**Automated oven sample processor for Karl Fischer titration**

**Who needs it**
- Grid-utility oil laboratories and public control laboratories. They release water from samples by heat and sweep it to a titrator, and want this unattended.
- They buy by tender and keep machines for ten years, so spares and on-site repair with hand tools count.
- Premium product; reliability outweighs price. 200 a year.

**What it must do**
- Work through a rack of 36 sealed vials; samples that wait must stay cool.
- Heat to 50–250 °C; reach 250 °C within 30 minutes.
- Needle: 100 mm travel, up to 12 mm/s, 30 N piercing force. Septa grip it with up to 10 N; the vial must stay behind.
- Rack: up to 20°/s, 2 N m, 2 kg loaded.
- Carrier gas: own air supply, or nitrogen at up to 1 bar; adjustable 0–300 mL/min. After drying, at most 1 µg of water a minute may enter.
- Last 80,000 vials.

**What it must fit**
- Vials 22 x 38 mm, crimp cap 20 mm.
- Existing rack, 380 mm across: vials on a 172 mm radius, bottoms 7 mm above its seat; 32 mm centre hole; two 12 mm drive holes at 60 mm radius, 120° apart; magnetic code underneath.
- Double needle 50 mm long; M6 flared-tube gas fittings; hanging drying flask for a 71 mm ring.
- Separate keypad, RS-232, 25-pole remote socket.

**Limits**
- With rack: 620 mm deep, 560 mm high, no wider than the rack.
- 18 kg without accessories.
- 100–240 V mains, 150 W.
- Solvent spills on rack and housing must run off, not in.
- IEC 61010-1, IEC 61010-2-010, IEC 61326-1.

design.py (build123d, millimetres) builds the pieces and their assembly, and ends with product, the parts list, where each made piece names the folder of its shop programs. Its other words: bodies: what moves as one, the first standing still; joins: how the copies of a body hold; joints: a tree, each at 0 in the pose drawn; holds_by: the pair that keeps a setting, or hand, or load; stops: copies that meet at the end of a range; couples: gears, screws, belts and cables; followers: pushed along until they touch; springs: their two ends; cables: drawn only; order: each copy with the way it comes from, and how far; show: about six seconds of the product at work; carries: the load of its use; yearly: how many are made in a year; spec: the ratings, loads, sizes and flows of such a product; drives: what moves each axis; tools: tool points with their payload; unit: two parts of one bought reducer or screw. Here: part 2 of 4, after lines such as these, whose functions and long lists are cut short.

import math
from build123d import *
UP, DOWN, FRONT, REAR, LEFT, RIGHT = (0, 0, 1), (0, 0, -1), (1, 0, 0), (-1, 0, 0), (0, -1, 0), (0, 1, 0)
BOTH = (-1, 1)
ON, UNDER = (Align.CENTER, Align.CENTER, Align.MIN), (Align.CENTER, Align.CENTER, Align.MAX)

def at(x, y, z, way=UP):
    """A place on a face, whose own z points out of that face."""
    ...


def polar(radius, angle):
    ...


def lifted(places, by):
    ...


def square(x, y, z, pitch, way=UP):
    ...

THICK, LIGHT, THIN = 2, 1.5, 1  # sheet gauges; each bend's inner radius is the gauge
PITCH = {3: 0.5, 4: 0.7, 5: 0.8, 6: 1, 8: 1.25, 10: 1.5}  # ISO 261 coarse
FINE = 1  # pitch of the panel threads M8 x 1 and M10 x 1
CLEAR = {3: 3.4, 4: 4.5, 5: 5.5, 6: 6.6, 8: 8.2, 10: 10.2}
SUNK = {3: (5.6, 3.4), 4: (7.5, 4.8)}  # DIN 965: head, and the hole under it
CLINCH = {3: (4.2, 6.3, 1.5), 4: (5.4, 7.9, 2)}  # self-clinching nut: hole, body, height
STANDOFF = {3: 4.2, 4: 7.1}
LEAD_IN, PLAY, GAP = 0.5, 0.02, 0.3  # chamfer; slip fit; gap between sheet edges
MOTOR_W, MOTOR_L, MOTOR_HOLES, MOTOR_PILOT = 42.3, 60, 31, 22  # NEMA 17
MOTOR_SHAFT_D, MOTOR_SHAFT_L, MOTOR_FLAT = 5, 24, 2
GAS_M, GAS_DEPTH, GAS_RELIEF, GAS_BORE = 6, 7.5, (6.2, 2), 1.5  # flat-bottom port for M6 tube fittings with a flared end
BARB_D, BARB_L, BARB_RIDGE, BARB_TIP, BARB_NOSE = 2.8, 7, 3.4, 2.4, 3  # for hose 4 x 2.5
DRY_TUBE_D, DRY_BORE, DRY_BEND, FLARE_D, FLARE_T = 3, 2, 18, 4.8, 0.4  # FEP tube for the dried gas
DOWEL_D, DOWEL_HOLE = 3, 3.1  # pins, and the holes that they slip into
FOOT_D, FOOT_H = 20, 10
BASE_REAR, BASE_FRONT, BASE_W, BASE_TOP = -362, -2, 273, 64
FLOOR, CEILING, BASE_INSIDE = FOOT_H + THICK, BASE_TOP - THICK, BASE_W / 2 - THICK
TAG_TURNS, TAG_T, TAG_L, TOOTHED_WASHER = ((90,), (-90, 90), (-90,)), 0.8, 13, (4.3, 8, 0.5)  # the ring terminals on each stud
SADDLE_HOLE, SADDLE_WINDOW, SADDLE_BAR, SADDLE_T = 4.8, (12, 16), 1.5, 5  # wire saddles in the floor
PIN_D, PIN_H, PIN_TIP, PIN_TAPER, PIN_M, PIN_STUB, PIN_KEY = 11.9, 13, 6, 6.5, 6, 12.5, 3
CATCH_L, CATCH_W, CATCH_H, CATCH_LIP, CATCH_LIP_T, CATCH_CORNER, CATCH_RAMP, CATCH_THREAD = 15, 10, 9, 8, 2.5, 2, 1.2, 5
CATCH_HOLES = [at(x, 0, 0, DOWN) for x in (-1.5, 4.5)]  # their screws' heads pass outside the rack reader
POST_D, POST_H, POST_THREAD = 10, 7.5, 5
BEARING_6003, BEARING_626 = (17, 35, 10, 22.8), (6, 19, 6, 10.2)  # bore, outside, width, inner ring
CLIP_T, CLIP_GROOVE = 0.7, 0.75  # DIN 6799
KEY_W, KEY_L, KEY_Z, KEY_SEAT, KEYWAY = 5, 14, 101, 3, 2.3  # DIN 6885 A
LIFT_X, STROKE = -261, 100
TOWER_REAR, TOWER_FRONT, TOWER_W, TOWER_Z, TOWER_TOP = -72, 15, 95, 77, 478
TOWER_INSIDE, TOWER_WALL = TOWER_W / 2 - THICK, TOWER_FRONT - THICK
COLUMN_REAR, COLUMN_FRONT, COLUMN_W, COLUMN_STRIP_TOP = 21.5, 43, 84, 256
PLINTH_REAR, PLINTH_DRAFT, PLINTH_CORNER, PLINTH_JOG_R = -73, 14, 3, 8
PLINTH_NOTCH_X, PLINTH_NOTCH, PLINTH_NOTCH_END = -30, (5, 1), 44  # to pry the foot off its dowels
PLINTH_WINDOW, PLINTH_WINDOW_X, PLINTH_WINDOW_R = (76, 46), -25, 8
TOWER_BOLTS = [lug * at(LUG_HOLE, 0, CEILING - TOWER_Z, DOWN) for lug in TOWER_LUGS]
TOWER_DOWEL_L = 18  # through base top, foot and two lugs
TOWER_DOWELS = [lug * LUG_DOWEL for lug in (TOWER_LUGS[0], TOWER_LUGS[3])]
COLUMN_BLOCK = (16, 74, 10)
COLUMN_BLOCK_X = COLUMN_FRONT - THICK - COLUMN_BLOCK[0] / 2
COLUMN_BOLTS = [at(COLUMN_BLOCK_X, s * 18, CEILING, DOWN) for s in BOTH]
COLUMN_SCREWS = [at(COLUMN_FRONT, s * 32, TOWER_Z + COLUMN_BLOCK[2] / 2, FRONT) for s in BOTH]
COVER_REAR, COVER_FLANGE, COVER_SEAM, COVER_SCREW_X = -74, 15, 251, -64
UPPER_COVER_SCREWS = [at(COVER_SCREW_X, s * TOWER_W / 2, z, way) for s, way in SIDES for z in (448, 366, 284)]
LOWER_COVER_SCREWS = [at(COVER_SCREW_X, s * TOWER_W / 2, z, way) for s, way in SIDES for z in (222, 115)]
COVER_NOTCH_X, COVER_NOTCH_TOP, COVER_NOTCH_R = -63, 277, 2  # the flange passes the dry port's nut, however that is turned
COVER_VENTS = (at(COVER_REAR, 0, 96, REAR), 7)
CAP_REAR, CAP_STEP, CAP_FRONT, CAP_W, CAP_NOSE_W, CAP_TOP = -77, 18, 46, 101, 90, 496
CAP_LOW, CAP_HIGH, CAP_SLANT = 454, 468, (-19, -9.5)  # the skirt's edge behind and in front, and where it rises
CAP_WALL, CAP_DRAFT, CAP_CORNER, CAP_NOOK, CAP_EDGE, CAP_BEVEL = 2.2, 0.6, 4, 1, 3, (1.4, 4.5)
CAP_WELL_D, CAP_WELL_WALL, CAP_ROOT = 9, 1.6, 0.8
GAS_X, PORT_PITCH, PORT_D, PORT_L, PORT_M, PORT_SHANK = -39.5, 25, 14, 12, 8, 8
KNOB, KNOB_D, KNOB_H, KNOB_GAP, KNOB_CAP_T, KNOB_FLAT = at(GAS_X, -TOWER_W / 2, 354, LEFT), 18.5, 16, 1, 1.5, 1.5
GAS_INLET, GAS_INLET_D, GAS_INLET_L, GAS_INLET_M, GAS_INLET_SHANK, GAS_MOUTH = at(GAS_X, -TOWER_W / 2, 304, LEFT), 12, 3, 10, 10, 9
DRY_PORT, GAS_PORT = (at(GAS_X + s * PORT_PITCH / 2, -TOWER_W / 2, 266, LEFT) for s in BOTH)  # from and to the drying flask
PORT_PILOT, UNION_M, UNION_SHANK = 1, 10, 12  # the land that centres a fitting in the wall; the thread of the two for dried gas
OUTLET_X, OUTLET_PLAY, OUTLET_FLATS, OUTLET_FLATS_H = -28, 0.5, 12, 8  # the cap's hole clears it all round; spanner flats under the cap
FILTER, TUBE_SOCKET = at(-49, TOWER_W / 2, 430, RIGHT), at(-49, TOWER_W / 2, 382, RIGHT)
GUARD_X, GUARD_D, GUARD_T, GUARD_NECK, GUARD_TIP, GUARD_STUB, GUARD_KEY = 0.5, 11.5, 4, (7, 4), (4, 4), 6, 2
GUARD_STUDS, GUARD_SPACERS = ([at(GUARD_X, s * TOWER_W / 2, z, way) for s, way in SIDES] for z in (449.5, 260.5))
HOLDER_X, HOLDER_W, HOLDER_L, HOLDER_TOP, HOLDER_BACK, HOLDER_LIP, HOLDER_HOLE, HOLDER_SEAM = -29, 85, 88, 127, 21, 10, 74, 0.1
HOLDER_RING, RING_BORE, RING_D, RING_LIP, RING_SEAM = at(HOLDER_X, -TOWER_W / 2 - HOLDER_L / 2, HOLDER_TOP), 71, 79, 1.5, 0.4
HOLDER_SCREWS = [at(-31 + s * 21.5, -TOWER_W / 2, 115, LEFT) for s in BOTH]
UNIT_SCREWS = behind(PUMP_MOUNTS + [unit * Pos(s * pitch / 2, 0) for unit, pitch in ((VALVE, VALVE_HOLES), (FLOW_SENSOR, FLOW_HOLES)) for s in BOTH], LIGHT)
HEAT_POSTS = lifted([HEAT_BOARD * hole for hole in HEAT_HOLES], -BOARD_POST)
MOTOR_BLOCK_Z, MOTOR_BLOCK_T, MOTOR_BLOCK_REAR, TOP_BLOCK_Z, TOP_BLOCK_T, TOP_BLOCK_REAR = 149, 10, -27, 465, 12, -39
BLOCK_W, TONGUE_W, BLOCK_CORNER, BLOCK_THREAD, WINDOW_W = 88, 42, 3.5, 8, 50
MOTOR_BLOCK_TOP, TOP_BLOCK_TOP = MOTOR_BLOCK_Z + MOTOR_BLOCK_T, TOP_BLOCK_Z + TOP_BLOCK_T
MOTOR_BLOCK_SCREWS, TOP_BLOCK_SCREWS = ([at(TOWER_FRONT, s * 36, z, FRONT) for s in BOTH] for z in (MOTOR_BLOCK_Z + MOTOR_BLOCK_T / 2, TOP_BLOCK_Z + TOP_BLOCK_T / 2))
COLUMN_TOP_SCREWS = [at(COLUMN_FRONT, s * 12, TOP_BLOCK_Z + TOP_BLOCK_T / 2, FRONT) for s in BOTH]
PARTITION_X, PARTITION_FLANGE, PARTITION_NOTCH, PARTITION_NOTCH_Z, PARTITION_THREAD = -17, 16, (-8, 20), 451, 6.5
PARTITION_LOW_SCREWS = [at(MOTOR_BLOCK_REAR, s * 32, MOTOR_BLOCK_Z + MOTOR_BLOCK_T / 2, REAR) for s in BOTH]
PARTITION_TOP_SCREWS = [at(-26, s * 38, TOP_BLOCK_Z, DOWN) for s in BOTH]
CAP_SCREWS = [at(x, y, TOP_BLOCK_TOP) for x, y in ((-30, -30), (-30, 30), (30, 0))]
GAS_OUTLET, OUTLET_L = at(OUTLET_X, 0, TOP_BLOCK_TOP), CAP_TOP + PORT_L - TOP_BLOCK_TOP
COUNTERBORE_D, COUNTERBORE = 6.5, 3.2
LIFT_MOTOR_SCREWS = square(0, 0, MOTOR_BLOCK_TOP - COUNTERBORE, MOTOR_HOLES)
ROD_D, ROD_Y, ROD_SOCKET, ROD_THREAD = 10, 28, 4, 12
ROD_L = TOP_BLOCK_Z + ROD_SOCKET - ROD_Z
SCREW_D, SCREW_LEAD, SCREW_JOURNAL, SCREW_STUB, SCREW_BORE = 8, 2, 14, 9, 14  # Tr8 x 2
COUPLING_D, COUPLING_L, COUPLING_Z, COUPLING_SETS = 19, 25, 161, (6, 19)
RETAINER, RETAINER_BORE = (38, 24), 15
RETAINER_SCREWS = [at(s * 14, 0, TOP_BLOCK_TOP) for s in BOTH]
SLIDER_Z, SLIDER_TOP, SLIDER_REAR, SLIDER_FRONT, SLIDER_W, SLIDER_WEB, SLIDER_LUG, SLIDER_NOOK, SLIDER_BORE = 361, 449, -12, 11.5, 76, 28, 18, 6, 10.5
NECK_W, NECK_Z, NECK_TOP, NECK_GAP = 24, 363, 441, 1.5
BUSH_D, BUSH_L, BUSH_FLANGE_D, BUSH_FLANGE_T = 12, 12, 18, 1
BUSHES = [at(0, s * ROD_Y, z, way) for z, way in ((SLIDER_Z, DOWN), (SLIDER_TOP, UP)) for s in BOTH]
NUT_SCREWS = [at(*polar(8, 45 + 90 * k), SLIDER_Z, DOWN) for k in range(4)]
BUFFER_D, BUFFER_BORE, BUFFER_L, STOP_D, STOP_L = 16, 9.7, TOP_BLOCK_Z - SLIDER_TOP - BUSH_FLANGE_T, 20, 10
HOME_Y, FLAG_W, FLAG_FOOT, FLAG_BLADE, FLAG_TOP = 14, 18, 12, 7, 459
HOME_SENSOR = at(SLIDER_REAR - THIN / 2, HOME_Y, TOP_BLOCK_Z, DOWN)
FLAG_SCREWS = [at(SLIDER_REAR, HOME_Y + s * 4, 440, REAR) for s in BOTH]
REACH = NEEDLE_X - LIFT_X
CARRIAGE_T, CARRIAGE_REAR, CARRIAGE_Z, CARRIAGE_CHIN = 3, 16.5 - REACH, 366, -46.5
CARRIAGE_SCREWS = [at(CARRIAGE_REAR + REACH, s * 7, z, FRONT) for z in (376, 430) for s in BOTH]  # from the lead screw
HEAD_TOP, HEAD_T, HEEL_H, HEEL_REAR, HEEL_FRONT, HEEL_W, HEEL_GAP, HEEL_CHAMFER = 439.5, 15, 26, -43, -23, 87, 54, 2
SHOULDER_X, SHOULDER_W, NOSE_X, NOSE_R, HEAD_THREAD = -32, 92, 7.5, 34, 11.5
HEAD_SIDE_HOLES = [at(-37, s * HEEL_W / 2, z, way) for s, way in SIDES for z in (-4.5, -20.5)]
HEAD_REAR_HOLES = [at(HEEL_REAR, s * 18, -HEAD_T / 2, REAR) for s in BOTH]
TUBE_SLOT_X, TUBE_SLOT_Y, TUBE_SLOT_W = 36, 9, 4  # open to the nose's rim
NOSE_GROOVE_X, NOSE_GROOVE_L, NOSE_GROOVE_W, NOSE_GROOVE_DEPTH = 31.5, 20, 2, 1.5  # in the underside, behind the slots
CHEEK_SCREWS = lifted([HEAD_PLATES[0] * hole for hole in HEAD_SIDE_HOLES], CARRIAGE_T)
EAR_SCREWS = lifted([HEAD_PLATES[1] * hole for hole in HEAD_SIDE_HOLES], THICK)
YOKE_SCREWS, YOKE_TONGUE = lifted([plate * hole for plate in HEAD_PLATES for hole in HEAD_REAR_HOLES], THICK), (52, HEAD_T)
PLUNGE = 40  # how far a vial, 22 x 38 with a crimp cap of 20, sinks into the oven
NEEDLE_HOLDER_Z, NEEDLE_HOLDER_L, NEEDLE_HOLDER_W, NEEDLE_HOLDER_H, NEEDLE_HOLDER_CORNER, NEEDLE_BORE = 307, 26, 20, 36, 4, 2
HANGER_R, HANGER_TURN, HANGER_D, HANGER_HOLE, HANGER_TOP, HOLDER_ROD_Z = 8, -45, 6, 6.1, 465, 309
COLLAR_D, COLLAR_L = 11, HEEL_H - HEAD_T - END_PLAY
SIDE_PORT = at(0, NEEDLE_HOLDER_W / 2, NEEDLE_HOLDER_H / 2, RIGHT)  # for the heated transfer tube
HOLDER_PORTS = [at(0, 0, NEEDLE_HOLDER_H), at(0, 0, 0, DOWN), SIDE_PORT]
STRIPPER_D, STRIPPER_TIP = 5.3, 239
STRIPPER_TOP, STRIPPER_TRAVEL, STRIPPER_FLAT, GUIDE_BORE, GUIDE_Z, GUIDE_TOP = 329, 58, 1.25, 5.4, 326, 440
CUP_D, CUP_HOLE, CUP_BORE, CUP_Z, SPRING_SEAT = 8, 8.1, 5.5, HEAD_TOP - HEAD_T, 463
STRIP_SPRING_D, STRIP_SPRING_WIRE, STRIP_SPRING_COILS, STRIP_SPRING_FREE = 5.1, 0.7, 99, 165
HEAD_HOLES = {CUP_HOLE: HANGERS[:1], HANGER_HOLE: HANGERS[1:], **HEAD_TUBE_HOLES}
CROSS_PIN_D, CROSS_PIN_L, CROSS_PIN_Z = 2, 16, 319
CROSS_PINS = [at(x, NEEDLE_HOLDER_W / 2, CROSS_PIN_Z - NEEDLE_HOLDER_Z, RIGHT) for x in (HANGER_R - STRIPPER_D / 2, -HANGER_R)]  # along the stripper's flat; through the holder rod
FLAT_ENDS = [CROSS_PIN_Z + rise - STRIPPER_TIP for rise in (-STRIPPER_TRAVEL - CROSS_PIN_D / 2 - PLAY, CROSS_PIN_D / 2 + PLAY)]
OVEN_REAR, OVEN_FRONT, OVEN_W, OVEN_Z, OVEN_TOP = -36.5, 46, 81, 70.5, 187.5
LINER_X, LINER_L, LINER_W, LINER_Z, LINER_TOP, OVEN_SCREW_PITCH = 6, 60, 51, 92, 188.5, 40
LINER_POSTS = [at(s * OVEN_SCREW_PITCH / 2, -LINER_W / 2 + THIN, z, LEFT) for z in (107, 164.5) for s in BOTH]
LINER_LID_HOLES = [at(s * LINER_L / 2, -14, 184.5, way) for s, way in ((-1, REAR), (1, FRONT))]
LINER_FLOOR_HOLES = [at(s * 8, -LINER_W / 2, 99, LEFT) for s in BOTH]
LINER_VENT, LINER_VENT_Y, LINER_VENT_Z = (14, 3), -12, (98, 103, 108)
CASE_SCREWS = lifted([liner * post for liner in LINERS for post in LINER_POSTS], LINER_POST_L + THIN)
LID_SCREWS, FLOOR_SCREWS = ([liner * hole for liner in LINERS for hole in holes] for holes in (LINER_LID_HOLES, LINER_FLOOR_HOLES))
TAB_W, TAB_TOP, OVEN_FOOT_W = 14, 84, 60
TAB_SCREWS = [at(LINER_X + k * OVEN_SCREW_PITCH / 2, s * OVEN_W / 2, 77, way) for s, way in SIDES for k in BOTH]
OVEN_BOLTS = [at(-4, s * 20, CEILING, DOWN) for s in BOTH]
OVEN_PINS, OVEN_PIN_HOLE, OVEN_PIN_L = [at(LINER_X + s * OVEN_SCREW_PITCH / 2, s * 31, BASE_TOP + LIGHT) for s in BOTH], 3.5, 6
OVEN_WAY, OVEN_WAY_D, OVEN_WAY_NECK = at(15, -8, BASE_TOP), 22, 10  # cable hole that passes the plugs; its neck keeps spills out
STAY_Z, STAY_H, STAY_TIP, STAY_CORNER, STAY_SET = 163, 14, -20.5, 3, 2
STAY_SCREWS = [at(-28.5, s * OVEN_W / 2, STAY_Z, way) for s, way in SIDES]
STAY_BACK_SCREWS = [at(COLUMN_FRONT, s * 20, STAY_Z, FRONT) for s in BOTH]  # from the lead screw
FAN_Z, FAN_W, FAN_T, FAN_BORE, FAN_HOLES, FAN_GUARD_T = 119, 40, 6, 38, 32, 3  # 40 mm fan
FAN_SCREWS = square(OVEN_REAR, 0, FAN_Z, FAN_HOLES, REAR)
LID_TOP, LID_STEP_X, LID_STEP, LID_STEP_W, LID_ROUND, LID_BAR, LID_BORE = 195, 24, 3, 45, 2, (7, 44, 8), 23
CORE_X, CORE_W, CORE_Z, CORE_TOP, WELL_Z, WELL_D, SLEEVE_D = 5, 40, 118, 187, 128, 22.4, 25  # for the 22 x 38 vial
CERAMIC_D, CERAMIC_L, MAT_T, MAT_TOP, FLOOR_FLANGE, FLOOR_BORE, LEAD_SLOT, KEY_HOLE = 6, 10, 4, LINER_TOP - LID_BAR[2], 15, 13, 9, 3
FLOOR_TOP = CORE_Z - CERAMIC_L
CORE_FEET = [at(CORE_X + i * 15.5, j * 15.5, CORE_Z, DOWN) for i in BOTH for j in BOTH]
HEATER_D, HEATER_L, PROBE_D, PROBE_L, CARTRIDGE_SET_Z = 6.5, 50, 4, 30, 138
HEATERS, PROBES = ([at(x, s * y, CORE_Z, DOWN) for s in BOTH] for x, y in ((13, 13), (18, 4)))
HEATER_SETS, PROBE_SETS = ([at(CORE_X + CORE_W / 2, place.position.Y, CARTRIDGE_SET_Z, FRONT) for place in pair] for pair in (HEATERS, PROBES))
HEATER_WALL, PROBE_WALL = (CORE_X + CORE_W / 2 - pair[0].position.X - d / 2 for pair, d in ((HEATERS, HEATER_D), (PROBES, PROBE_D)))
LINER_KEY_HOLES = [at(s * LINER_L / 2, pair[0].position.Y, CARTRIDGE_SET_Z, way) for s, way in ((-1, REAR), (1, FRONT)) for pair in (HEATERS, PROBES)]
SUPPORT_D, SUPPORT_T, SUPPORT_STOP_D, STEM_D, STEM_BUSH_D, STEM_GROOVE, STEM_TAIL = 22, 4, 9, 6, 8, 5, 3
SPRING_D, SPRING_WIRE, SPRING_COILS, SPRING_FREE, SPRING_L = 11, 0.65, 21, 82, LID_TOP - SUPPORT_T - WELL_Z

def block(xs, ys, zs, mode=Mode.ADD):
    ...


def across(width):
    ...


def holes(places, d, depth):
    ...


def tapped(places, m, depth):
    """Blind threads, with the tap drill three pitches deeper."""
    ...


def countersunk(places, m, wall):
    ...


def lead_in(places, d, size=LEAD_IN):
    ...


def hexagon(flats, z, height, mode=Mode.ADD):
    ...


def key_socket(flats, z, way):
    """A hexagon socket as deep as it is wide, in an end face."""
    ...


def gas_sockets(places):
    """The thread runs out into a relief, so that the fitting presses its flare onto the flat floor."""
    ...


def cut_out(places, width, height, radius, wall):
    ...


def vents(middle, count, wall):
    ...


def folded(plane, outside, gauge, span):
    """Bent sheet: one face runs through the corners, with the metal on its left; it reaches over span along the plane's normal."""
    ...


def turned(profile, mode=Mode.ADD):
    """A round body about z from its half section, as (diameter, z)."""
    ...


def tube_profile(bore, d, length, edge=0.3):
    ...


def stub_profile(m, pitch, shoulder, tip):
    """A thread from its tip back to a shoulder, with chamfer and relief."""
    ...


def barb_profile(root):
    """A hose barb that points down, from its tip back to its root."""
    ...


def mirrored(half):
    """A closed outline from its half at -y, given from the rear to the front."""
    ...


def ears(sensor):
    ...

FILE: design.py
def make_drive_pin():
    with BuildPart() as pin:
        turned([(0, -PIN_STUB), *stub_profile(PIN_M, PITCH[PIN_M], 0, -PIN_STUB), (PIN_D, 0), (PIN_D, PIN_H - PIN_TAPER), (PIN_TIP, PIN_H), (0, PIN_H)])
        key_socket(PIN_KEY, -PIN_STUB, DOWN)  # holds it against its nut
    return pin.part


def make_rack_catch():
    with BuildPart() as catch:
        with BuildSketch():
            RectangleRounded(CATCH_L, CATCH_W, CATCH_CORNER)
        extrude(amount=CATCH_H - CATCH_LIP_T)
        with BuildSketch(Pos(CATCH_LIP / 2, 0, CATCH_H - CATCH_LIP_T)):
            RectangleRounded(CATCH_L + CATCH_LIP, CATCH_W, CATCH_CORNER)
        extrude(amount=CATCH_LIP_T)
        with BuildSketch(Plane.XZ), Locations((CATCH_L / 2 + CATCH_LIP, CATCH_H - CATCH_LIP_T)):
            Polygon((-CATCH_RAMP, 0), (0, 0), (0, CATCH_RAMP), align=None)
        extrude(amount=CATCH_W / 2, both=True, mode=Mode.SUBTRACT)
        tapped(CATCH_HOLES, 3, CATCH_THREAD)
    return catch.part


def make_rack_post():
    """A round stop beside each catch."""
    with BuildPart() as post:
        plain_rod(POST_D, POST_H)
        tapped([at(0, 0, 0, DOWN)], 3, POST_THREAD)
    return post.part


# ---- Tower
def plinth_outline():
    jog = (TOWER_W - COLUMN_W) / 2
    with BuildSketch(Plane.XY.offset(TOWER_Z)) as outline:
        Polygon(*mirrored([(PLINTH_REAR, -TOWER_W / 2), (TOWER_FRONT, -TOWER_W / 2), (TOWER_FRONT + jog, -COLUMN_W / 2), (COLUMN_FRONT, -COLUMN_W / 2)]), align=None)
        rear, step, nook, front = outline.vertices().group_by(Axis.X)
        fillet(rear + step + front, PLINTH_CORNER)
        fillet(outline.vertices().filter_by(lambda v: abs(v.X - nook[0].X) < 0.01), PLINTH_JOG_R)
    return outline.sketch


def make_tower_foot():
    height = TOWER_Z - BASE_TOP
    with BuildPart() as foot:
        with BuildSketch(Plane.XY.offset(BASE_TOP)):
            add(Pos(0, 0, -TOWER_Z) * plinth_outline())
            offset(amount=height * math.tan(math.radians(PLINTH_DRAFT)))
        extrude(amount=height, taper=PLINTH_DRAFT)
        cut_out([at(PLINTH_WINDOW_X, 0, TOWER_Z)], *PLINTH_WINDOW, PLINTH_WINDOW_R, height)
        holes(lifted(TOWER_BOLTS + COLUMN_BOLTS, -THICK), CLEAR[4], height)
        holes(lifted(TOWER_DOWELS, -THICK), DOWEL_D, height)
        with BuildSketch(Pos(PLINTH_NOTCH_X, -TOWER_W / 2 - height, BASE_TOP)):
            SlotOverall(2 * (TOWER_W / 2 + height - PLINTH_NOTCH_END), PLINTH_NOTCH[0], rotation=90)
        extrude(amount=PLINTH_NOTCH[1], mode=Mode.SUBTRACT)
    return foot.part


def make_tower_housing():
    side = TOWER_W / 2
    with BuildPart() as housing:
        folded(Plane.XY, [(TOWER_REAR, -side), (TOWER_FRONT, -side), (TOWER_FRONT, side), (TOWER_REAR, side)], THICK, (TOWER_Z, TOWER_TOP))
        for width, low, high in ((WINDOW_W, MOTOR_BLOCK_Z - MOTOR_L - 2, MOTOR_BLOCK_TOP + 2),  # motor
                                 (NECK_W + 2 * NECK_GAP, NECK_Z - STROKE - 4, NECK_TOP + 4),  # slider
                                 (WINDOW_W, TOP_BLOCK_Z - 1, TOWER_TOP + 4)):  # top block
            cut_out([at(TOWER_FRONT, 0, (low + high) / 2, FRONT)], width, high - low, 2, THICK)
        countersunk(MOTOR_BLOCK_SCREWS + TOP_BLOCK_SCREWS, 4, THICK)
        countersunk(UPPER_COVER_SCREWS + LOWER_COVER_SCREWS, 3, THICK)
        holes(GUARD_STUDS + GUARD_SPACERS + HOLDER_SCREWS, CLINCH[4][0], THICK)
        holes([KNOB, FILTER, GAS_PORT], CLEAR[PORT_M], THICK)
        holes([GAS_INLET, TUBE_SOCKET], CLEAR[GAS_INLET_M], THICK)
        holes([DRY_PORT], CLEAR[UNION_M], THICK)
    return housing.part


def rear_cover(low, high, screws):
    edge = COVER_REAR + COVER_FLANGE
    folded(Plane.XY, [(edge, TOWER_INSIDE), (COVER_REAR, TOWER_INSIDE), (COVER_REAR, -TOWER_INSIDE), (edge, -TOWER_INSIDE)], LIGHT, (low, high))
    holes(lifted(screws, -THICK), CLINCH[3][0], LIGHT)


def make_upper_cover():
    with BuildPart() as cover:
        rear_cover(COVER_SEAM + GAP, TOWER_TOP, UPPER_COVER_SCREWS)
        holes(UNIT_SCREWS, CLEAR[3], LIGHT)
        cut_out([at(COVER_REAR + COVER_FLANGE, -TOWER_INSIDE, COVER_SEAM, LEFT)], 2 * (COVER_REAR + COVER_FLANGE - COVER_NOTCH_X), 2 * (COVER_NOTCH_TOP - COVER_SEAM), COVER_NOTCH_R, LIGHT)
    return cover.part


def make_lower_cover():
    with BuildPart() as cover:
        rear_cover(TOWER_Z + GAP, COVER_SEAM - GAP, LOWER_COVER_SCREWS)
        holes(lifted(HEAT_POSTS, LIGHT), STANDOFF[3], LIGHT)
        vents(*COVER_VENTS, LIGHT)
    return cover.part


def make_front_column():
    side = COLUMN_W / 2
    with BuildPart() as column:
        folded(Plane.XY, [(COLUMN_REAR, -side), (COLUMN_FRONT, -side), (COLUMN_FRONT, side), (COLUMN_REAR, side)], THICK, (TOWER_Z, TOWER_TOP))
        for s in BOTH:  # below the carriage's travel the flanges reach back to the tower, and keep spills from the lift motor's window
            block((TOWER_FRONT + GAP, COLUMN_REAR), (s * side, s * (side - THICK)), (TOWER_Z, COLUMN_STRIP_TOP))
        holes(COLUMN_SCREWS, CLEAR[3], THICK)
        holes(STAY_BACK_SCREWS, CLINCH[3][0], THICK)
        countersunk(COLUMN_TOP_SCREWS, 4, THICK)
    return column.part


def make_column_block():
    with BuildPart() as anchor:
        with BuildSketch(Pos(COLUMN_BLOCK_X, 0, TOWER_Z)):
            RectangleRounded(*COLUMN_BLOCK[:2], 1)
        extrude(amount=COLUMN_BLOCK[2])
        holes(lifted(COLUMN_BOLTS, CEILING - TOWER_Z), 4, COLUMN_BLOCK[2])
        tapped(lifted(COLUMN_SCREWS, -THICK), 3, BLOCK_THREAD)
    return anchor.part


def cap_outline(z, inset=0):
    """The cap's plan at a height, with its draft."""
    inset += (z - CAP_LOW) * math.tan(math.radians(CAP_DRAFT))
    wide, narrow = CAP_W / 2 - inset, CAP_NOSE_W / 2 - inset
    with BuildSketch(Plane.XY.offset(z)) as outline:
        Polygon(*mirrored([(CAP_REAR + inset, -wide), (CAP_STEP - inset, -wide), (CAP_STEP - inset, -narrow), (CAP_FRONT - inset, -narrow)]), align=None)
        nooks = outline.vertices().group_by(Axis.X)[1].sort_by(Axis.Y)[1:3]
        fillet([v for v in outline.vertices() if v not in nooks], CAP_CORNER - inset)
        fillet(outline.vertices().filter_by(lambda v: any(v.distance(nook) < 0.01 for nook in nooks)), CAP_NOOK + inset)
    return outline.sketch


def make_tower_cap():
    """No hose ends on it: it goes on and comes off over the gas outlet."""
    inset, rise = CAP_BEVEL
    slant = Vector(CAP_SLANT[1] - CAP_SLANT[0], 0, CAP_HIGH - CAP_LOW).normalized()
    with BuildPart() as cap:
        extrude(cap_outline(CAP_LOW + rise), CAP_HIGH - CAP_LOW, taper=CAP_DRAFT)
        loft([cap_outline(CAP_LOW, inset), cap_outline(CAP_LOW + rise)], ruled=True)
        with BuildSketch(Plane((CAP_SLANT[0], 0, CAP_LOW), x_dir=RIGHT, z_dir=slant)):  # the skirt's rising edge, with its bevel
            edge, out = CAP_W / 2 - inset - GAP, CAP_W / 2 + inset - GAP
            Polygon((-edge, 0), (edge, 0), (out, 2 * rise), (out, -CAP_W), (-out, -CAP_W), (-out, 2 * rise), align=None)
        extrude(amount=CAP_W, both=True, mode=Mode.SUBTRACT)
        loft([cap_outline(CAP_HIGH, inset), cap_outline(CAP_HIGH + rise)], ruled=True)
        extrude(cap_outline(CAP_HIGH + rise), CAP_TOP - CAP_HIGH - rise, taper=CAP_DRAFT)
        fillet(cap.edges().group_by(Axis.Z)[-1], CAP_EDGE)
        extrude(cap_outline(CAP_LOW, CAP_WALL), CAP_TOP - CAP_WALL - CAP_LOW, taper=CAP_DRAFT, mode=Mode.SUBTRACT)
        well = CAP_TOP - TOP_BLOCK_TOP - CAP_WALL
        with Locations(*CAP_SCREWS):
            Cone(CAP_WELL_D / 2 + CAP_WELL_WALL, CAP_WELL_D / 2 + CAP_WELL_WALL + GAP, well, align=ON)
        fillet(cap.edges().filter_by_position(Axis.Z, CAP_TOP - CAP_WALL - 0.01, CAP_TOP - CAP_WALL + 0.01), CAP_ROOT)
        with Locations(*lifted(CAP_SCREWS, CAP_WALL)):
            Cone(CAP_WELL_D / 2, CAP_WELL_D / 2 + GAP, well, align=ON, mode=Mode.SUBTRACT)
        holes(lifted(CAP_SCREWS, CAP_WALL), CLEAR[4], CAP_WALL)
        holes([at(OUTLET_X, 0, CAP_TOP)], PORT_D + 2 * OUTLET_PLAY, CAP_WALL)
    return cap.part


def make_flask_holder():
    """A tray upside down. Its cheeks carry the load past the hole, and butt against the back flange."""
    wall, edge, rear, front = -TOWER_W / 2, -TOWER_W / 2 - HOLDER_L, HOLDER_X - HOLDER_W / 2, HOLDER_X + HOLDER_W / 2
    bend, relief, back, lip, butt = 2 * LIGHT, 3 * LIGHT, HOLDER_TOP - HOLDER_BACK, HOLDER_TOP - HOLDER_LIP, LIGHT + HOLDER_SEAM
    with BuildPart() as holder:
        folded(Plane.YZ, [(wall, back), (wall, HOLDER_TOP), (edge, HOLDER_TOP), (edge, lip)], LIGHT, (rear, front))
        for corner, inward in ((rear, 1), (front, -1)):  # the top makes way for the cheeks' bends, with a relief at each end
            block((corner, corner + inward * bend), (wall - bend, edge + bend), (HOLDER_TOP - LIGHT, HOLDER_TOP), Mode.SUBTRACT)
        folded(Plane.XZ, [(front, lip), (front, HOLDER_TOP), (rear, HOLDER_TOP), (rear, lip)], LIGHT, (-wall + relief, -edge - relief))
        with BuildSketch(Plane.YZ.offset(rear), Plane.YZ.offset(front - LIGHT)):  # the cheeks deepen toward the wall
            Polygon((edge + butt, lip), (edge + relief, lip), (wall - butt, back), (wall - butt, HOLDER_TOP - relief), (edge + butt, HOLDER_TOP - relief), align=None)
        extrude(amount=LIGHT)
        holes([HOLDER_RING], HOLDER_HOLE, LIGHT)
        holes(lifted(HOLDER_SCREWS, LIGHT), CLEAR[4], LIGHT)
    return holder.part


def fitting(d, length, m, shank, pilot):
    """The body of a gas fitting: M6 socket in its head, and a fine thread behind its pilot."""
    land = [(m, -pilot), (m, 0)] if pilot else []
    turned([(0, -shank), *stub_profile(m, FINE, -pilot, -shank), *land, (d, 0), (d, length - LEAD_IN), (d - 2 * LEAD_IN, length), (0, length)])
    gas_sockets([at(0, 0, length)])


def bulkhead(d, length, m, shank):
    """For gas that is still to be dried: a barb takes the hose inside."""
    tip = -shank - BARB_L
    fitting(d, length, m, shank, PORT_PILOT)
    turned([(0, tip), *barb_profile(-shank), (0, -shank)])
    holes([at(0, 0, length)], GAS_BORE, length - tip)


def union(length, pilot):
    """For dried gas: a second M6 socket takes the flared FEP tube inside."""
    fitting(PORT_D, length, UNION_M, UNION_SHANK, pilot)
    gas_sockets([at(0, 0, -UNION_SHANK, DOWN)])
    holes([at(0, 0, length)], DRY_BORE, length + UNION_SHANK)


def make_gas_port():
    with BuildPart() as port:
        bulkhead(PORT_D, PORT_L, PORT_M, PORT_SHANK)
    return port.part


def make_dry_port():
    with BuildPart() as port:
        union(PORT_L, PORT_PILOT)
    return port.part


def make_gas_outlet():
    """Screwed into the top block. Its tube is fitted from the tower's open rear, and stays on when cap or covers come off."""
    with BuildPart() as outlet:
        union(OUTLET_L, 0)
        for s in BOTH:
            block(across(PORT_D), (s * OUTLET_FLATS / 2, s * PORT_D), (0, OUTLET_FLATS_H), Mode.SUBTRACT)
    return outlet.part


def make_gas_inlet():
    """For nitrogen or air at 1 bar at most."""
    with BuildPart() as inlet:
        bulkhead(GAS_INLET_D, GAS_INLET_L, GAS_INLET_M, GAS_INLET_SHANK)
        lead_in([at(0, 0, GAS_INLET_L)], GAS_M, (GAS_MOUTH - GAS_M) / 2)
    return inlet.part


def make_guard_stud():
    neck, tip = GUARD_T + GUARD_NECK[1], GUARD_T + GUARD_NECK[1] + GUARD_TIP[1]
    with BuildPart() as stud:
        turned([(0, -GUARD_STUB), *stub_profile(4, PITCH[4], 0, -GUARD_STUB), (GUARD_D, 0), (GUARD_D, GUARD_T - LEAD_IN), (GUARD_D - 2 * LEAD_IN, GUARD_T), (GUARD_NECK[0], GUARD_T),
                (GUARD_NECK[0], neck - 1), (GUARD_TIP[0], neck), (GUARD_TIP[0], tip - GAP), (GUARD_TIP[0] - 2 * GAP, tip), (0, tip)])
        key_socket(GUARD_KEY, tip, UP)
    return stud.part


def make_guard_spacer():
    with BuildPart() as spacer:
        turned(tube_profile(CLEAR[4], GUARD_D, GUARD_T))
    return spacer.part


# ---- Lift
def block_outline(rear, tip, z):
    """Fills the housing, with a tongue through its front wall."""
    with BuildSketch(Plane.XY.offset(z)) as outline:
        Polygon(*mirrored([(rear, -BLOCK_W / 2), (TOWER_WALL, -BLOCK_W / 2), (TOWER_WALL, -TONGUE_W / 2), (tip, -TONGUE_W / 2)]), align=None)
        fillet(outline.vertices(), BLOCK_CORNER)
    return outline.sketch


def rod_sockets(z, way, thickness):
    places = [at(0, s * ROD_Y, z, way) for s in BOTH]
    holes(places, ROD_D, ROD_SOCKET)
    lead_in(places, ROD_D)
    holes(places, CLEAR[5], thickness)

def make_motor_block():
    with BuildPart() as mount:
        extrude(block_outline(MOTOR_BLOCK_REAR, COLUMN_REAR, MOTOR_BLOCK_Z), MOTOR_BLOCK_T)
        holes([at(0, 0, MOTOR_BLOCK_TOP)], MOTOR_PILOT, MOTOR_BLOCK_T)
        lead_in([at(0, 0, MOTOR_BLOCK_Z, DOWN)], MOTOR_PILOT)
        holes(LIFT_MOTOR_SCREWS, CLEAR[3], MOTOR_BLOCK_T)
        holes(lifted(LIFT_MOTOR_SCREWS, COUNTERBORE), COUNTERBORE_D, COUNTERBORE)
        rod_sockets(MOTOR_BLOCK_TOP, UP, MOTOR_BLOCK_T)
        tapped(lifted(MOTOR_BLOCK_SCREWS, -THICK), 4, BLOCK_THREAD)
        lead_in(lifted(MOTOR_BLOCK_SCREWS, -THICK), 4)
        tapped(PARTITION_LOW_SCREWS, 3, PARTITION_THREAD)
    return mount.part


def make_top_block():
    middle = at(0, 0, TOP_BLOCK_TOP)
    with BuildPart() as bridge:
        extrude(block_outline(TOP_BLOCK_REAR, COLUMN_FRONT - THICK, TOP_BLOCK_Z), TOP_BLOCK_T)
        holes([middle], SCREW_BORE, TOP_BLOCK_T)
        holes([middle], BEARING_626[1], BEARING_626[2])
        lead_in([middle], BEARING_626[1])
        holes([GAS_OUTLET], UNION_M, TOP_BLOCK_T)
        rod_sockets(TOP_BLOCK_Z, DOWN, TOP_BLOCK_T)
        holes(CAP_SCREWS, 4, TOP_BLOCK_T)
        tapped(RETAINER_SCREWS + ears(HOME_SENSOR), 3, BLOCK_THREAD - 1)
        tapped(PARTITION_TOP_SCREWS, 3, PARTITION_THREAD)
        tapped(lifted(TOP_BLOCK_SCREWS + COLUMN_TOP_SCREWS, -THICK), 4, BLOCK_THREAD)
        lead_in(lifted(TOP_BLOCK_SCREWS + COLUMN_TOP_SCREWS, -THICK), 4)
    return bridge.part


def make_partition():
    """Keeps hoses and leads away from slider, lead screw and coupling. Its notch passes the home sensor and the outlet's tube nut."""
    ledge, edge = MOTOR_BLOCK_TOP + THIN, PARTITION_X - PARTITION_FLANGE
    with BuildPart() as partition:
        folded(Plane.XZ, [(MOTOR_BLOCK_REAR, MOTOR_BLOCK_Z), (MOTOR_BLOCK_REAR, ledge), (PARTITION_X, ledge), (PARTITION_X, TOP_BLOCK_Z), (edge, TOP_BLOCK_Z)], THIN, across(BLOCK_W))
        block((edge, PARTITION_X), PARTITION_NOTCH, (PARTITION_NOTCH_Z, TOP_BLOCK_Z), Mode.SUBTRACT)
        holes(PARTITION_SCREWS, CLEAR[3], THIN)
    return partition.part


def make_bearing_retainer():
    with BuildPart() as retainer:
        with BuildSketch(Plane.XY.offset(TOP_BLOCK_TOP)):
            RectangleRounded(*RETAINER, 4)
            Circle(RETAINER_BORE / 2, mode=Mode.SUBTRACT)
        extrude(amount=THICK)
        holes(lifted(RETAINER_SCREWS, THICK), CLEAR[3], THICK)
    return retainer.part


def make_guide_rod():
    with BuildPart() as rod:
        Cylinder(ROD_D / 2, ROD_L, align=ON)
        chamfer(rod.edges().filter_by(GeomType.CIRCLE), LEAD_IN)
        tapped([at(0, 0, 0, DOWN), at(0, 0, ROD_L)], 5, ROD_THREAD)
    return rod.part


def make_buffer():
    with BuildPart() as buffer:
        Cylinder(BUFFER_D / 2, BUFFER_L, align=ON)
        holes([at(0, 0, BUFFER_L)], BUFFER_BORE, BUFFER_L)
    return buffer.part


def slider_outline():
    height = SLIDER_TOP - SLIDER_Z
    with BuildSketch(at(SLIDER_REAR, 0, SLIDER_Z + height / 2, FRONT)) as outline:
        RectangleRounded(SLIDER_W, height, 1)
        with Locations(*[(s * (SLIDER_WEB + SLIDER_W) / 2, 0) for s in BOTH]):
            RectangleRounded(SLIDER_W, height - 2 * SLIDER_LUG, SLIDER_NOOK, mode=Mode.SUBTRACT)
    return outline.sketch


def neck_outline():
    with BuildSketch(at(SLIDER_FRONT, 0, (NECK_Z + NECK_TOP) / 2, FRONT)) as outline:
        RectangleRounded(NECK_W, NECK_TOP - NECK_Z, 2)
    return outline.sketch


def make_slider():
    height = SLIDER_TOP - SLIDER_Z
    with BuildPart() as slider:
        extrude(slider_outline(), SLIDER_FRONT - SLIDER_REAR)
        extrude(neck_outline(), CARRIAGE_REAR + REACH - SLIDER_FRONT)
        holes(BUSHES[:2], BUSH_D, height)
        lead_in(BUSHES, BUSH_D)
        holes([at(0, 0, SLIDER_TOP)], SLIDER_BORE, height)
        tapped(CARRIAGE_SCREWS, 4, BLOCK_THREAD + 1)
        tapped(NUT_SCREWS, 3, BLOCK_THREAD)
        tapped(FLAG_SCREWS, 3, BLOCK_THREAD - 2)
    return slider.part


def make_home_flag():
    level = FLAG_SCREWS[0].position.Z
    with BuildPart() as flag:
        with BuildSketch(at(SLIDER_REAR - THIN, HOME_Y, level, FRONT)):
            RectangleRounded(FLAG_W, FLAG_FOOT, 2)
            Rectangle(FLAG_BLADE, FLAG_TOP - level, align=(Align.CENTER, Align.MIN))
        extrude(amount=THIN)
        holes(lifted(FLAG_SCREWS, THIN), CLEAR[3], THIN)
    return flag.part


# ---- Head
def make_carriage():
    side = HEEL_W / 2 + CARRIAGE_T
    with BuildPart() as carriage:
        folded(Plane.XY, [(SHOULDER_X, side), (CARRIAGE_REAR, side), (CARRIAGE_REAR, -side), (SHOULDER_X, -side)], CARRIAGE_T, (CARRIAGE_Z, HEAD_TOP))
        with BuildSketch(Plane.XZ):
            Polygon((CARRIAGE_CHIN, CARRIAGE_Z), (SHOULDER_X, CARRIAGE_Z), (SHOULDER_X, HEAD_TOP - HEEL_H), align=None)
        extrude(amount=side, both=True, mode=Mode.SUBTRACT)
        holes([Pos(-REACH, 0, 0) * screw for screw in lifted(CARRIAGE_SCREWS, CARRIAGE_T)], CLEAR[4], CARRIAGE_T)
        countersunk(CHEEK_SCREWS, 4, CARRIAGE_T)
    return carriage.part


def make_head_yoke():
    side, back, low = HEEL_W / 2 + THICK, HEEL_REAR - THICK, HEAD_TOP + GAP
    with BuildPart() as yoke:
        folded(Plane.XY, [(SHOULDER_X, side), (back, side), (back, -side), (SHOULDER_X, -side)], THICK, (low, HEAD_TOP + HEEL_H))
        block((back, HEEL_REAR), across(YOKE_TONGUE[0]), (low - YOKE_TONGUE[1], low))
        countersunk(EAR_SCREWS + YOKE_SCREWS, 4, THICK)
    return yoke.part


def head_outline():
    """Flanks run from the shoulders to touch the round nose."""
    side, corner = SHOULDER_W / 2, HEEL_W / 2 - HEEL_CHAMFER
    run = Vector(SHOULDER_X - NOSE_X, side)
    x, y = polar(NOSE_R, math.degrees(math.atan2(run.Y, run.X) - math.acos(NOSE_R / run.length)))
    with BuildSketch() as outline:
        Polygon(*mirrored([(HEEL_REAR, -corner), (HEEL_REAR + side - corner, -side), (SHOULDER_X, -side), (NOSE_X + x, -y)]), align=None)
        with Locations((NOSE_X, 0)):
            Circle(NOSE_R)
    return outline.sketch


def make_head_plate():
    with BuildPart() as plate:
        extrude(head_outline(), HEEL_H, dir=DOWN)
        block((HEEL_FRONT, NOSE_X + NOSE_R), across(SHOULDER_W), (-HEEL_H, -HEAD_T), Mode.SUBTRACT)
        block((HEEL_REAR, HEEL_FRONT), across(HEEL_GAP), (-HEEL_H, -HEAD_T), Mode.SUBTRACT)
        for s in BOTH:
            block((HEEL_REAR, SHOULDER_X), (s * HEEL_W / 2, s * SHOULDER_W), (-HEEL_H, 0), Mode.SUBTRACT)
        for d, points in HEAD_HOLES.items():
            holes([at(x, y, 0) for x, y in points], d, HEAD_T)
        with BuildSketch(), Locations(*[(NOSE_X + NOSE_R, s * TUBE_SLOT_Y) for s in BOTH]):
            SlotCenterToCenter(2 * (NOSE_X + NOSE_R - TUBE_SLOT_X), TUBE_SLOT_W)
        extrude(amount=-HEAD_T, mode=Mode.SUBTRACT)
        with BuildSketch(Pos(NOSE_GROOVE_X, 0, -HEAD_T)):
            SlotOverall(NOSE_GROOVE_L, NOSE_GROOVE_W, rotation=90)
        extrude(amount=NOSE_GROOVE_DEPTH, mode=Mode.SUBTRACT)
        tapped(HEAD_SIDE_HOLES + HEAD_REAR_HOLES, 4, HEAD_THREAD)
    return plate.part


def plain_rod(d, length, edge=LEAD_IN):
    turned([(0, 0), (d - 2 * edge, 0), (d, edge), (d, length - edge), (d - 2 * edge, length), (0, length)])


def make_holder_rod():
    with BuildPart() as rod:
        plain_rod(HANGER_D, HANGER_TOP - HOLDER_ROD_Z)
        holes([at(0, HANGER_D / 2, CROSS_PIN_Z - HOLDER_ROD_Z, RIGHT)], CROSS_PIN_D, HANGER_D)
    return rod.part


def make_guide_tube():
    """Caught between shoulders in the needle holder and the spring cup; it guides the stripper and its spring."""
    return ring(GUIDE_BORE, HANGER_D, GUIDE_TOP - GUIDE_Z)


def make_stripper_rod():
    """Lands on the rim of the vial's cap and pushes the vial into the oven; then gives way while the needle goes in, and holds the vial down while it comes out."""
    with BuildPart() as rod:
        plain_rod(STRIPPER_D, STRIPPER_TOP - STRIPPER_TIP, GAP)
        block((-STRIPPER_D, -STRIPPER_FLAT), across(STRIPPER_D), FLAT_ENDS, Mode.SUBTRACT)  # it clears the cross pin, which stays sprung open in PTFE; its two ends are the stops
    return rod.part


def make_stripper_spring():
    """0.29 N/mm: 9 N at rest, 14 N as the longest needle (50) leaves the septum, 25 N with the lift down.
    It keeps the vial on its seat against the support's spring and the septum, which grips with 10 N at most."""
    # A coil spring, drawn as the tube that it fills
    return ring(STRIP_SPRING_D - 2 * STRIP_SPRING_WIRE, STRIP_SPRING_D, SPRING_SEAT - STRIPPER_TOP)


def make_spring_cup():
    """Lengthens the guide tube through both head plates. The spring bears on its roof, and its collar on the upper plate."""
    top, c = HEAD_TOP + HEEL_H - HEAD_T, GAP
    low = top - COLLAR_L
    with BuildPart() as cup:
        turned([(0, CUP_Z), (CUP_D - 2 * c, CUP_Z), (CUP_D, CUP_Z + c), (CUP_D, low), (COLLAR_D, low), (COLLAR_D, top), (CUP_D, top),
                (CUP_D, HANGER_TOP - LEAD_IN), (CUP_D - 2 * LEAD_IN, HANGER_TOP), (0, HANGER_TOP)])
        mouth = at(0, 0, CUP_Z, DOWN)
        holes([mouth], HANGER_HOLE, GUIDE_TOP - CUP_Z)
        lead_in([mouth], HANGER_HOLE, c)
        holes([mouth], CUP_BORE, SPRING_SEAT - CUP_Z)
    return cup.part


def make_rod_collar():
    """Caught between the head plates."""
    with BuildPart() as collar:
        turned(tube_profile(HANGER_HOLE, COLLAR_D, COLLAR_L))
        holes([at(COLLAR_D / 2, 0, COLLAR_L / 2, FRONT)], 3, COLLAR_D / 2)
    return collar.part


def make_needle_holder():
    """The double needle, an accessory, screws into its ports and parts them: dry gas in at the top, hot wet gas out at the side."""
    guide, hanger = (at(s * HANGER_R, 0, NEEDLE_HOLDER_H) for s in (1, -1))
    with BuildPart() as holder:
        with BuildSketch():
            RectangleRounded(NEEDLE_HOLDER_L, NEEDLE_HOLDER_W, NEEDLE_HOLDER_CORNER)
        extrude(amount=NEEDLE_HOLDER_H)
        chamfer(holder.edges().group_by(Axis.Z)[0] + holder.edges().group_by(Axis.Z)[-1], LEAD_IN)
        holes(HOLDER_PORTS[:1], NEEDLE_BORE, NEEDLE_HOLDER_H)
        holes([SIDE_PORT], GAS_BORE, NEEDLE_HOLDER_W / 2)
        gas_sockets(HOLDER_PORTS)
        holes([hanger], HANGER_HOLE, NEEDLE_HOLDER_H)
        holes([guide], GUIDE_BORE, NEEDLE_HOLDER_H)
        holes([guide], HANGER_HOLE, NEEDLE_HOLDER_Z + NEEDLE_HOLDER_H - GUIDE_Z)
        holes(CROSS_PINS, CROSS_PIN_D, CROSS_PIN_L + 1)
    return holder.part


# ---- Oven
def make_oven_case():
    side = OVEN_W / 2
    with BuildPart() as case:
        folded(Plane.XY, [(OVEN_FRONT, side), (OVEN_REAR, side), (OVEN_REAR, -side), (OVEN_FRONT, -side)], THIN, (OVEN_Z, OVEN_TOP))
        holes(CASE_SCREWS + TAB_SCREWS, CLEAR[4], THIN)
        holes(STAY_SCREWS, CLINCH[4][0], THIN)
        holes([at(OVEN_REAR, 0, FAN_Z, REAR)], FAN_BORE, THIN)
        holes(FAN_SCREWS, CLEAR[3], THIN)
    return case.part


def make_oven_liner():
    """One of two like halves."""
    end, side = LINER_L / 2, LINER_W / 2
    with BuildPart() as liner:
        folded(Plane.XY, [(-end, -GAP), (-end, -side), (end, -side), (end, -GAP)], THIN, (LINER_Z, LINER_TOP))
        holes(lifted(LINER_POSTS, THIN), STANDOFF[4], THIN)
        holes(LINER_LID_HOLES + LINER_FLOOR_HOLES, CLEAR[3], THIN)
        holes(LINER_KEY_HOLES, KEY_HOLE, THIN)  # to the cartridges' set screws
        cut_out([at(s * end, LINER_VENT_Y, z, way) for s, way in ((-1, REAR), (1, FRONT)) for z in LINER_VENT_Z], *LINER_VENT, 1, THIN)
    return liner.part


def make_oven_floor():
    """Heaters, sensor and cut-out go in and come out through its window, with their plugs on."""
    side, end = LINER_W / 2 - THIN, LINER_L / 2 - 3 * THIN
    with BuildPart() as floor:
        folded(Plane.YZ, [(side, FLOOR_TOP - FLOOR_FLANGE), (side, FLOOR_TOP), (-side, FLOOR_TOP), (-side, FLOOR_TOP - FLOOR_FLANGE)], THIN, (LINER_X - end, LINER_X + end))
        holes([at(0, 0, FLOOR_TOP)], FLOOR_BORE, THIN)
        holes(lifted(CORE_FEET, CERAMIC_L + THIN), CLEAR[3], THIN)
        with BuildSketch(Plane.XY.offset(FLOOR_TOP)):
            for x, y, z in (HEATERS[1].position, PROBES[1].position):
                with Locations((x, 0)):
                    SlotCenterToCenter(2 * y, LEAD_SLOT, rotation=90)
        extrude(amount=-THIN, mode=Mode.SUBTRACT)
        holes(lifted(FLOOR_SCREWS, -THIN), CLINCH[3][0], THIN)
    return floor.part


def make_oven_foot():
    side, end = OVEN_W / 2 - THIN, (OVEN_SCREW_PITCH + TAB_W) / 2
    with BuildPart() as foot:
        block((LINER_X - end, LINER_X + end), across(OVEN_FOOT_W), (BASE_TOP, BASE_TOP + LIGHT))
        for s in BOTH:
            folded(Plane.YZ, [(-side, TAB_TOP), (-side, BASE_TOP), (side, BASE_TOP), (side, TAB_TOP)], LIGHT, (LINER_X + s * end, LINER_X + s * (end - TAB_W)))
        holes(lifted(TAB_SCREWS, -THIN) + lifted(OVEN_BOLTS, -THICK), CLINCH[4][0], LIGHT)
        holes(lifted([OVEN_WAY], LIGHT), OVEN_WAY_D + 6, LIGHT)
        holes(OVEN_PINS, OVEN_PIN_HOLE, LIGHT)
    return foot.part


def make_oven_stay():
    side, back = OVEN_W / 2 + LIGHT, COLUMN_FRONT - REACH
    with BuildPart() as stay:
        folded(Plane.XY, [(STAY_TIP, side), (back, side), (back, -side), (STAY_TIP, -side)], LIGHT, (STAY_Z - STAY_H / 2, STAY_Z + STAY_H / 2))
        fillet(stay.edges().filter_by(Axis.Y).group_by(Axis.X)[-1], STAY_CORNER)
        holes([Pos(-REACH, 0, 0) * screw for screw in lifted(STAY_BACK_SCREWS, LIGHT)], CLEAR[3], LIGHT)
        with BuildSketch(*STAY_SCREWS):
            SlotCenterToCenter(STAY_SET, CLEAR[4])  # under the screw heads
        extrude(amount=LIGHT, mode=Mode.SUBTRACT)
    return stay.part


def make_oven_block():
    well = at(0, 0, CORE_TOP)
    with BuildPart() as core:
        with Locations((CORE_X, 0, CORE_Z)):
            Box(CORE_W, CORE_W, CORE_TOP - CORE_Z, align=ON)
        holes([well], SLEEVE_D, CORE_TOP - WELL_Z)
        lead_in([well], SLEEVE_D)
        holes([well], STEM_BUSH_D, CORE_TOP - CORE_Z)
        lead_in([at(0, 0, CORE_Z, DOWN)], STEM_BUSH_D, GAP)
        holes(HEATERS, HEATER_D, HEATER_L + 2)
        holes(PROBES, PROBE_D, PROBE_L + 2)
        tapped(CORE_FEET, 3, BLOCK_THREAD - 1)
        holes(HEATER_SETS, 3, HEATER_WALL + HEATER_D / 2)
        holes(PROBE_SETS, 3, PROBE_WALL + PROBE_D / 2)
    return core.part


def make_oven_sleeve():
    """The press fit eases as the block warms; the cover lies on its rim and keeps it in."""
    with BuildPart() as sleeve:
        turned(tube_profile(WELL_D, SLEEVE_D + 2 * PLAY, LINER_TOP - WELL_Z))
    return sleeve.part


def make_oven_cover():
    rear, front = LINER_X - LINER_L / 2, LINER_X + LINER_L / 2
    with BuildPart() as cover:
        block((rear, front), across(LINER_W), (LINER_TOP, LID_TOP))
        fillet(cover.edges().filter_by(Axis.X).group_by(Axis.Z)[-1], LID_ROUND)
        block((LID_STEP_X, front), across(LID_STEP_W), (LID_TOP, LID_TOP + LID_STEP))
        for s, end in ((1, rear + THIN), (-1, front - THIN)):
            block((end, end + s * LID_BAR[0]), across(LID_BAR[1]), (MAT_TOP, LINER_TOP))
        holes([at(0, 0, LID_TOP)], LID_BORE, LID_TOP - LINER_TOP)  # wider than the well: the hot cover swells into it
        lead_in([at(0, 0, LID_TOP)], LID_BORE)
        holes(lifted(LID_SCREWS, -THIN), 3, LID_BAR[0])
    return cover.part


def make_vial_support():
    """Its step lands on the well's floor; a clip under the block ends its way up."""
    head, stop, groove, tail, c = LID_TOP - SUPPORT_T, WELL_Z + PLUNGE, CORE_Z - CLIP_GROOVE, CORE_Z - STEM_TAIL, LEAD_IN
    with BuildPart() as support:
        turned([(0, tail), (STEM_D - 2 * c, tail), (STEM_D, tail + c), (STEM_D, groove), (STEM_GROOVE, groove), (STEM_GROOVE, CORE_Z), (STEM_D, CORE_Z), (STEM_D, stop),
                (SUPPORT_STOP_D, stop), (SUPPORT_STOP_D, head), (SUPPORT_D - 2 * c, head), (SUPPORT_D, head + c), (SUPPORT_D, LID_TOP - c), (SUPPORT_D - 2 * c, LID_TOP), (0, LID_TOP)])
    return support.part


def make_support_spring():
    # A coil spring of 1.3 to 4 N, long and soft: 410 MPa at most, so that it keeps its length at 250 C. Drawn as the tube that it fills
    return ring(SPRING_D - 2 * SPRING_WIRE, SPRING_D, SPRING_L)


# ---- Standard parts
def ring(bore, d, length):
    with BuildPart() as part:
        Cylinder(d / 2, length, align=ON)
        holes([at(0, 0, length)], bore, length)
    return part.part


def shank(m, length):
    return [(0, -length), (0.8 * m, -length), (m, 0.1 * m - length)]


def cross_recess(m, top):
    for turn in (0, 90):
        with BuildSketch(Rot(0, 0, turn) * Plane.XZ.location) as wing:
            Polygon((-0.5 * m, top), (-0.15 * m, top - 0.45 * m), (0.15 * m, top - 0.45 * m), (0.5 * m, top), align=None)
        extrude(wing.sketch, 0.1 * m, both=True, mode=Mode.SUBTRACT)


def pan_screw(m, length):
    """ISO 7045"""
    d, height = {3: (5.6, 2.4), 4: (8, 3.1), 5: (9.5, 3.7)}[m]
    with BuildPart() as screw:
        turned([*shank(m, length), (m, 0), (d, 0), (d, height), (0, height)])
        fillet(screw.edges().sort_by(Axis.Z)[-1], 0.55 * height)
        cross_recess(m, height)
    return screw.part


def sunk_screw(m, length):
    """DIN 965"""
    with BuildPart() as screw:
        turned([*shank(m, length), (m, (m - SUNK[m][0]) / 2), (SUNK[m][0], 0), (0, 0)])
        cross_recess(m, 0)
    return screw.part


def cap_screw(m, length):
    """ISO 4762"""
    d, key = {3: (5.5, 2.5), 4: (7, 3), 5: (8.5, 4), 8: (13, 6)}[m]
    with BuildPart() as screw:
        turned([*shank(m, length), (m, 0), (d, 0), (d, 0.9 * m), (0.9 * d, m), (0, m)])
        hexagon(key, 0.45 * m, m, Mode.SUBTRACT)
    return screw.part


def set_screw(m, length):
    """ISO 4026"""
    with BuildPart() as screw:
        turned([*shank(m, length), (m, 0), (0, 0)])
        hexagon(m / 2, -0.4 * m, m, Mode.SUBTRACT)
    return screw.part


def nut(m, flats, height):
    with BuildPart() as part:
        turned([(m, 0), (flats, 0), (1.2 * flats, 0.2 * height), (1.2 * flats, 0.8 * height), (flats, height), (m, height)])
        hexagon(flats + 0.01, 0, height, Mode.INTERSECT)
    return part.part


def lock_nut():
    """ISO 7040 M6"""
    with BuildPart() as part:
        add(nut(6, 10, 5.2))
        turned([(6, 5.2), (9.4, 5.2), (8, 7), (6, 7)])
    return part.part


def clinch_nut(m):
    hole, d, height = CLINCH[m]
    with BuildPart() as part:
        turned([(m, -0.9), (hole, -0.9), (hole, 0), (d, 0), (d, height), (m, height)])
    return part.part


def e_clip(groove, d):
    with BuildPart() as clip:
        add(ring(groove, d, CLIP_T))
        block((0, d), across(0.85 * groove), (0, CLIP_T), Mode.SUBTRACT)
    return clip.part


def bearing_rings(bore, d, width, inner):
    return ring(bore, inner, width), ring(inner + 0.6, d, width)


def hex_post(m, flats, length, stub):
    """A spacer or jack post, with a stub at one end and a tapped hole at the other."""
    with BuildPart() as post:
        hexagon(flats, 0, length)
        Cylinder(m / 2, stub, align=UNDER)
        holes([at(0, 0, length)], m, min(length - 1, 2 * m))
    return post.part


def grommet(bore, hole, d, wall, lip):
    with BuildPart() as part:
        turned([(bore, lip), (d - 2 * lip, lip), (d, 0), (hole, 0), (hole, -wall), (d, -wall), (d - 2 * lip, -wall - lip), (bore, -wall - lip)])
    return part.part


def make_oven_grommet():
    with BuildPart() as part:
        add(grommet(OVEN_WAY_D - 4, OVEN_WAY_D, OVEN_WAY_D + 4, THICK, 1.5))
        add(ring(OVEN_WAY_D - 4, OVEN_WAY_D, OVEN_WAY_NECK))
    return part.part


def make_flask_ring():
    """A round bead with a groove for the sheet's edge; its ends meet toward the tower."""
    with BuildPart() as bead:
        with BuildSketch(Plane.XZ), Locations(((RING_BORE + RING_D) / 4, -LIGHT / 2)):
            RectangleRounded((RING_D - RING_BORE) / 2, LIGHT + 2 * RING_LIP, RING_LIP)
        revolve(axis=Axis.Z)
        turned([(HOLDER_HOLE, 0), (2 * RING_D, 0), (2 * RING_D, -LIGHT), (HOLDER_HOLE, -LIGHT)], Mode.SUBTRACT)
        block(across(RING_SEAM), (0, RING_D), across(RING_D), Mode.SUBTRACT)
    return bead.part


def make_saddle():
    (width, height), stem = SADDLE_WINDOW, SADDLE_HOLE - 0.2
    with BuildPart() as saddle:
        with BuildSketch(Plane.YZ), Locations((0, SADDLE_BAR + height / 2)):
            RectangleRounded(width + 2 * SADDLE_BAR, height + 2 * SADDLE_BAR, SADDLE_BAR)
            RectangleRounded(width, height, 1, mode=Mode.SUBTRACT)
        extrude(amount=SADDLE_T / 2, both=True)
        turned([(0, 0), (stem, 0), (stem, -THICK), (SADDLE_HOLE + 1, -THICK), (stem / 2, -THICK - 4), (0, -THICK - 4)])
    return saddle.part


def make_foot():
    with BuildPart() as foot:
        Cone(0.42 * FOOT_D, FOOT_D / 2, FOOT_H, align=UNDER)
    return foot.part


def spring_pin(d, length):
    """ISO 8752"""
    with BuildPart() as pin:
        turned(tube_profile(0.6 * d, d + 2 * PLAY, length, 0.15))
        block((0, d), across(0.3), (0, length), Mode.SUBTRACT)
    return pin.part


def make_tower_dowel():
    """ISO 2338"""
    with BuildPart() as pin:
        plain_rod(DOWEL_D, TOWER_DOWEL_L, GAP)
    return pin.part


def make_oven_pin():
    with BuildPart() as pin:
        turned([(0, 0), (OVEN_PIN_HOLE, 0), (OVEN_PIN_HOLE, -LIGHT), (DOWEL_D, -LIGHT), (DOWEL_D, 2 - OVEN_PIN_L), (DOWEL_D - 1, -OVEN_PIN_L), (0, -OVEN_PIN_L)])
    return pin.part


def make_key():
    with BuildPart() as key:
        with BuildSketch():
            SlotOverall(KEY_L, KEY_W, rotation=90)
        extrude(amount=KEY_W)
    return key.part


def make_earth_stud():
    with BuildPart() as stud:
        Cylinder(2, 12, align=ON)
    return stud.part


def make_earth_tag():
    with BuildPart() as tag:
        add(ring(4.3, 9, TAG_T))
        block((3, TAG_L), across(4), (0, TAG_T))
        block((7, TAG_L), across(4), (0, 4))
    return tag.part


def make_motor():
    with BuildPart() as motor:
        Box(MOTOR_W, MOTOR_W, MOTOR_L, align=UNDER)
        chamfer(motor.edges().filter_by(Axis.Z), 4)
        Cylinder(MOTOR_PILOT / 2 - PLAY, 2, align=ON)
        block((-MOTOR_W / 2 - 6, 0), across(16), (2 - MOTOR_L, 11 - MOTOR_L))  # socket
        holes([at(0, 0, 2)], MOTOR_SHAFT_D + 0.1, 12)
        holes([at(0, 0, -8)], 26, MOTOR_L - 18)
        holes(square(0, 0, 0, MOTOR_HOLES), 3, 5)
    return motor.part


def make_motor_rotor():
    with BuildPart() as rotor:
        turned([(0, 10.3 - MOTOR_L), (25.6, 10.3 - MOTOR_L), (25.6, -8.3), (MOTOR_SHAFT_D - PLAY, -8.3), (MOTOR_SHAFT_D - PLAY, MOTOR_SHAFT_L), (0, MOTOR_SHAFT_L)])
        block((MOTOR_FLAT, MOTOR_SHAFT_D), across(MOTOR_SHAFT_D), (4, MOTOR_SHAFT_L), Mode.SUBTRACT)
    return rotor.part


def make_coupling():
    with BuildPart() as coupling:
        turned(tube_profile(MOTOR_SHAFT_D, COUPLING_D, COUPLING_L))
        holes([at(COUPLING_D / 2, 0, z, FRONT) for z in COUPLING_SETS], 4, COUPLING_D / 2)
    return coupling.part
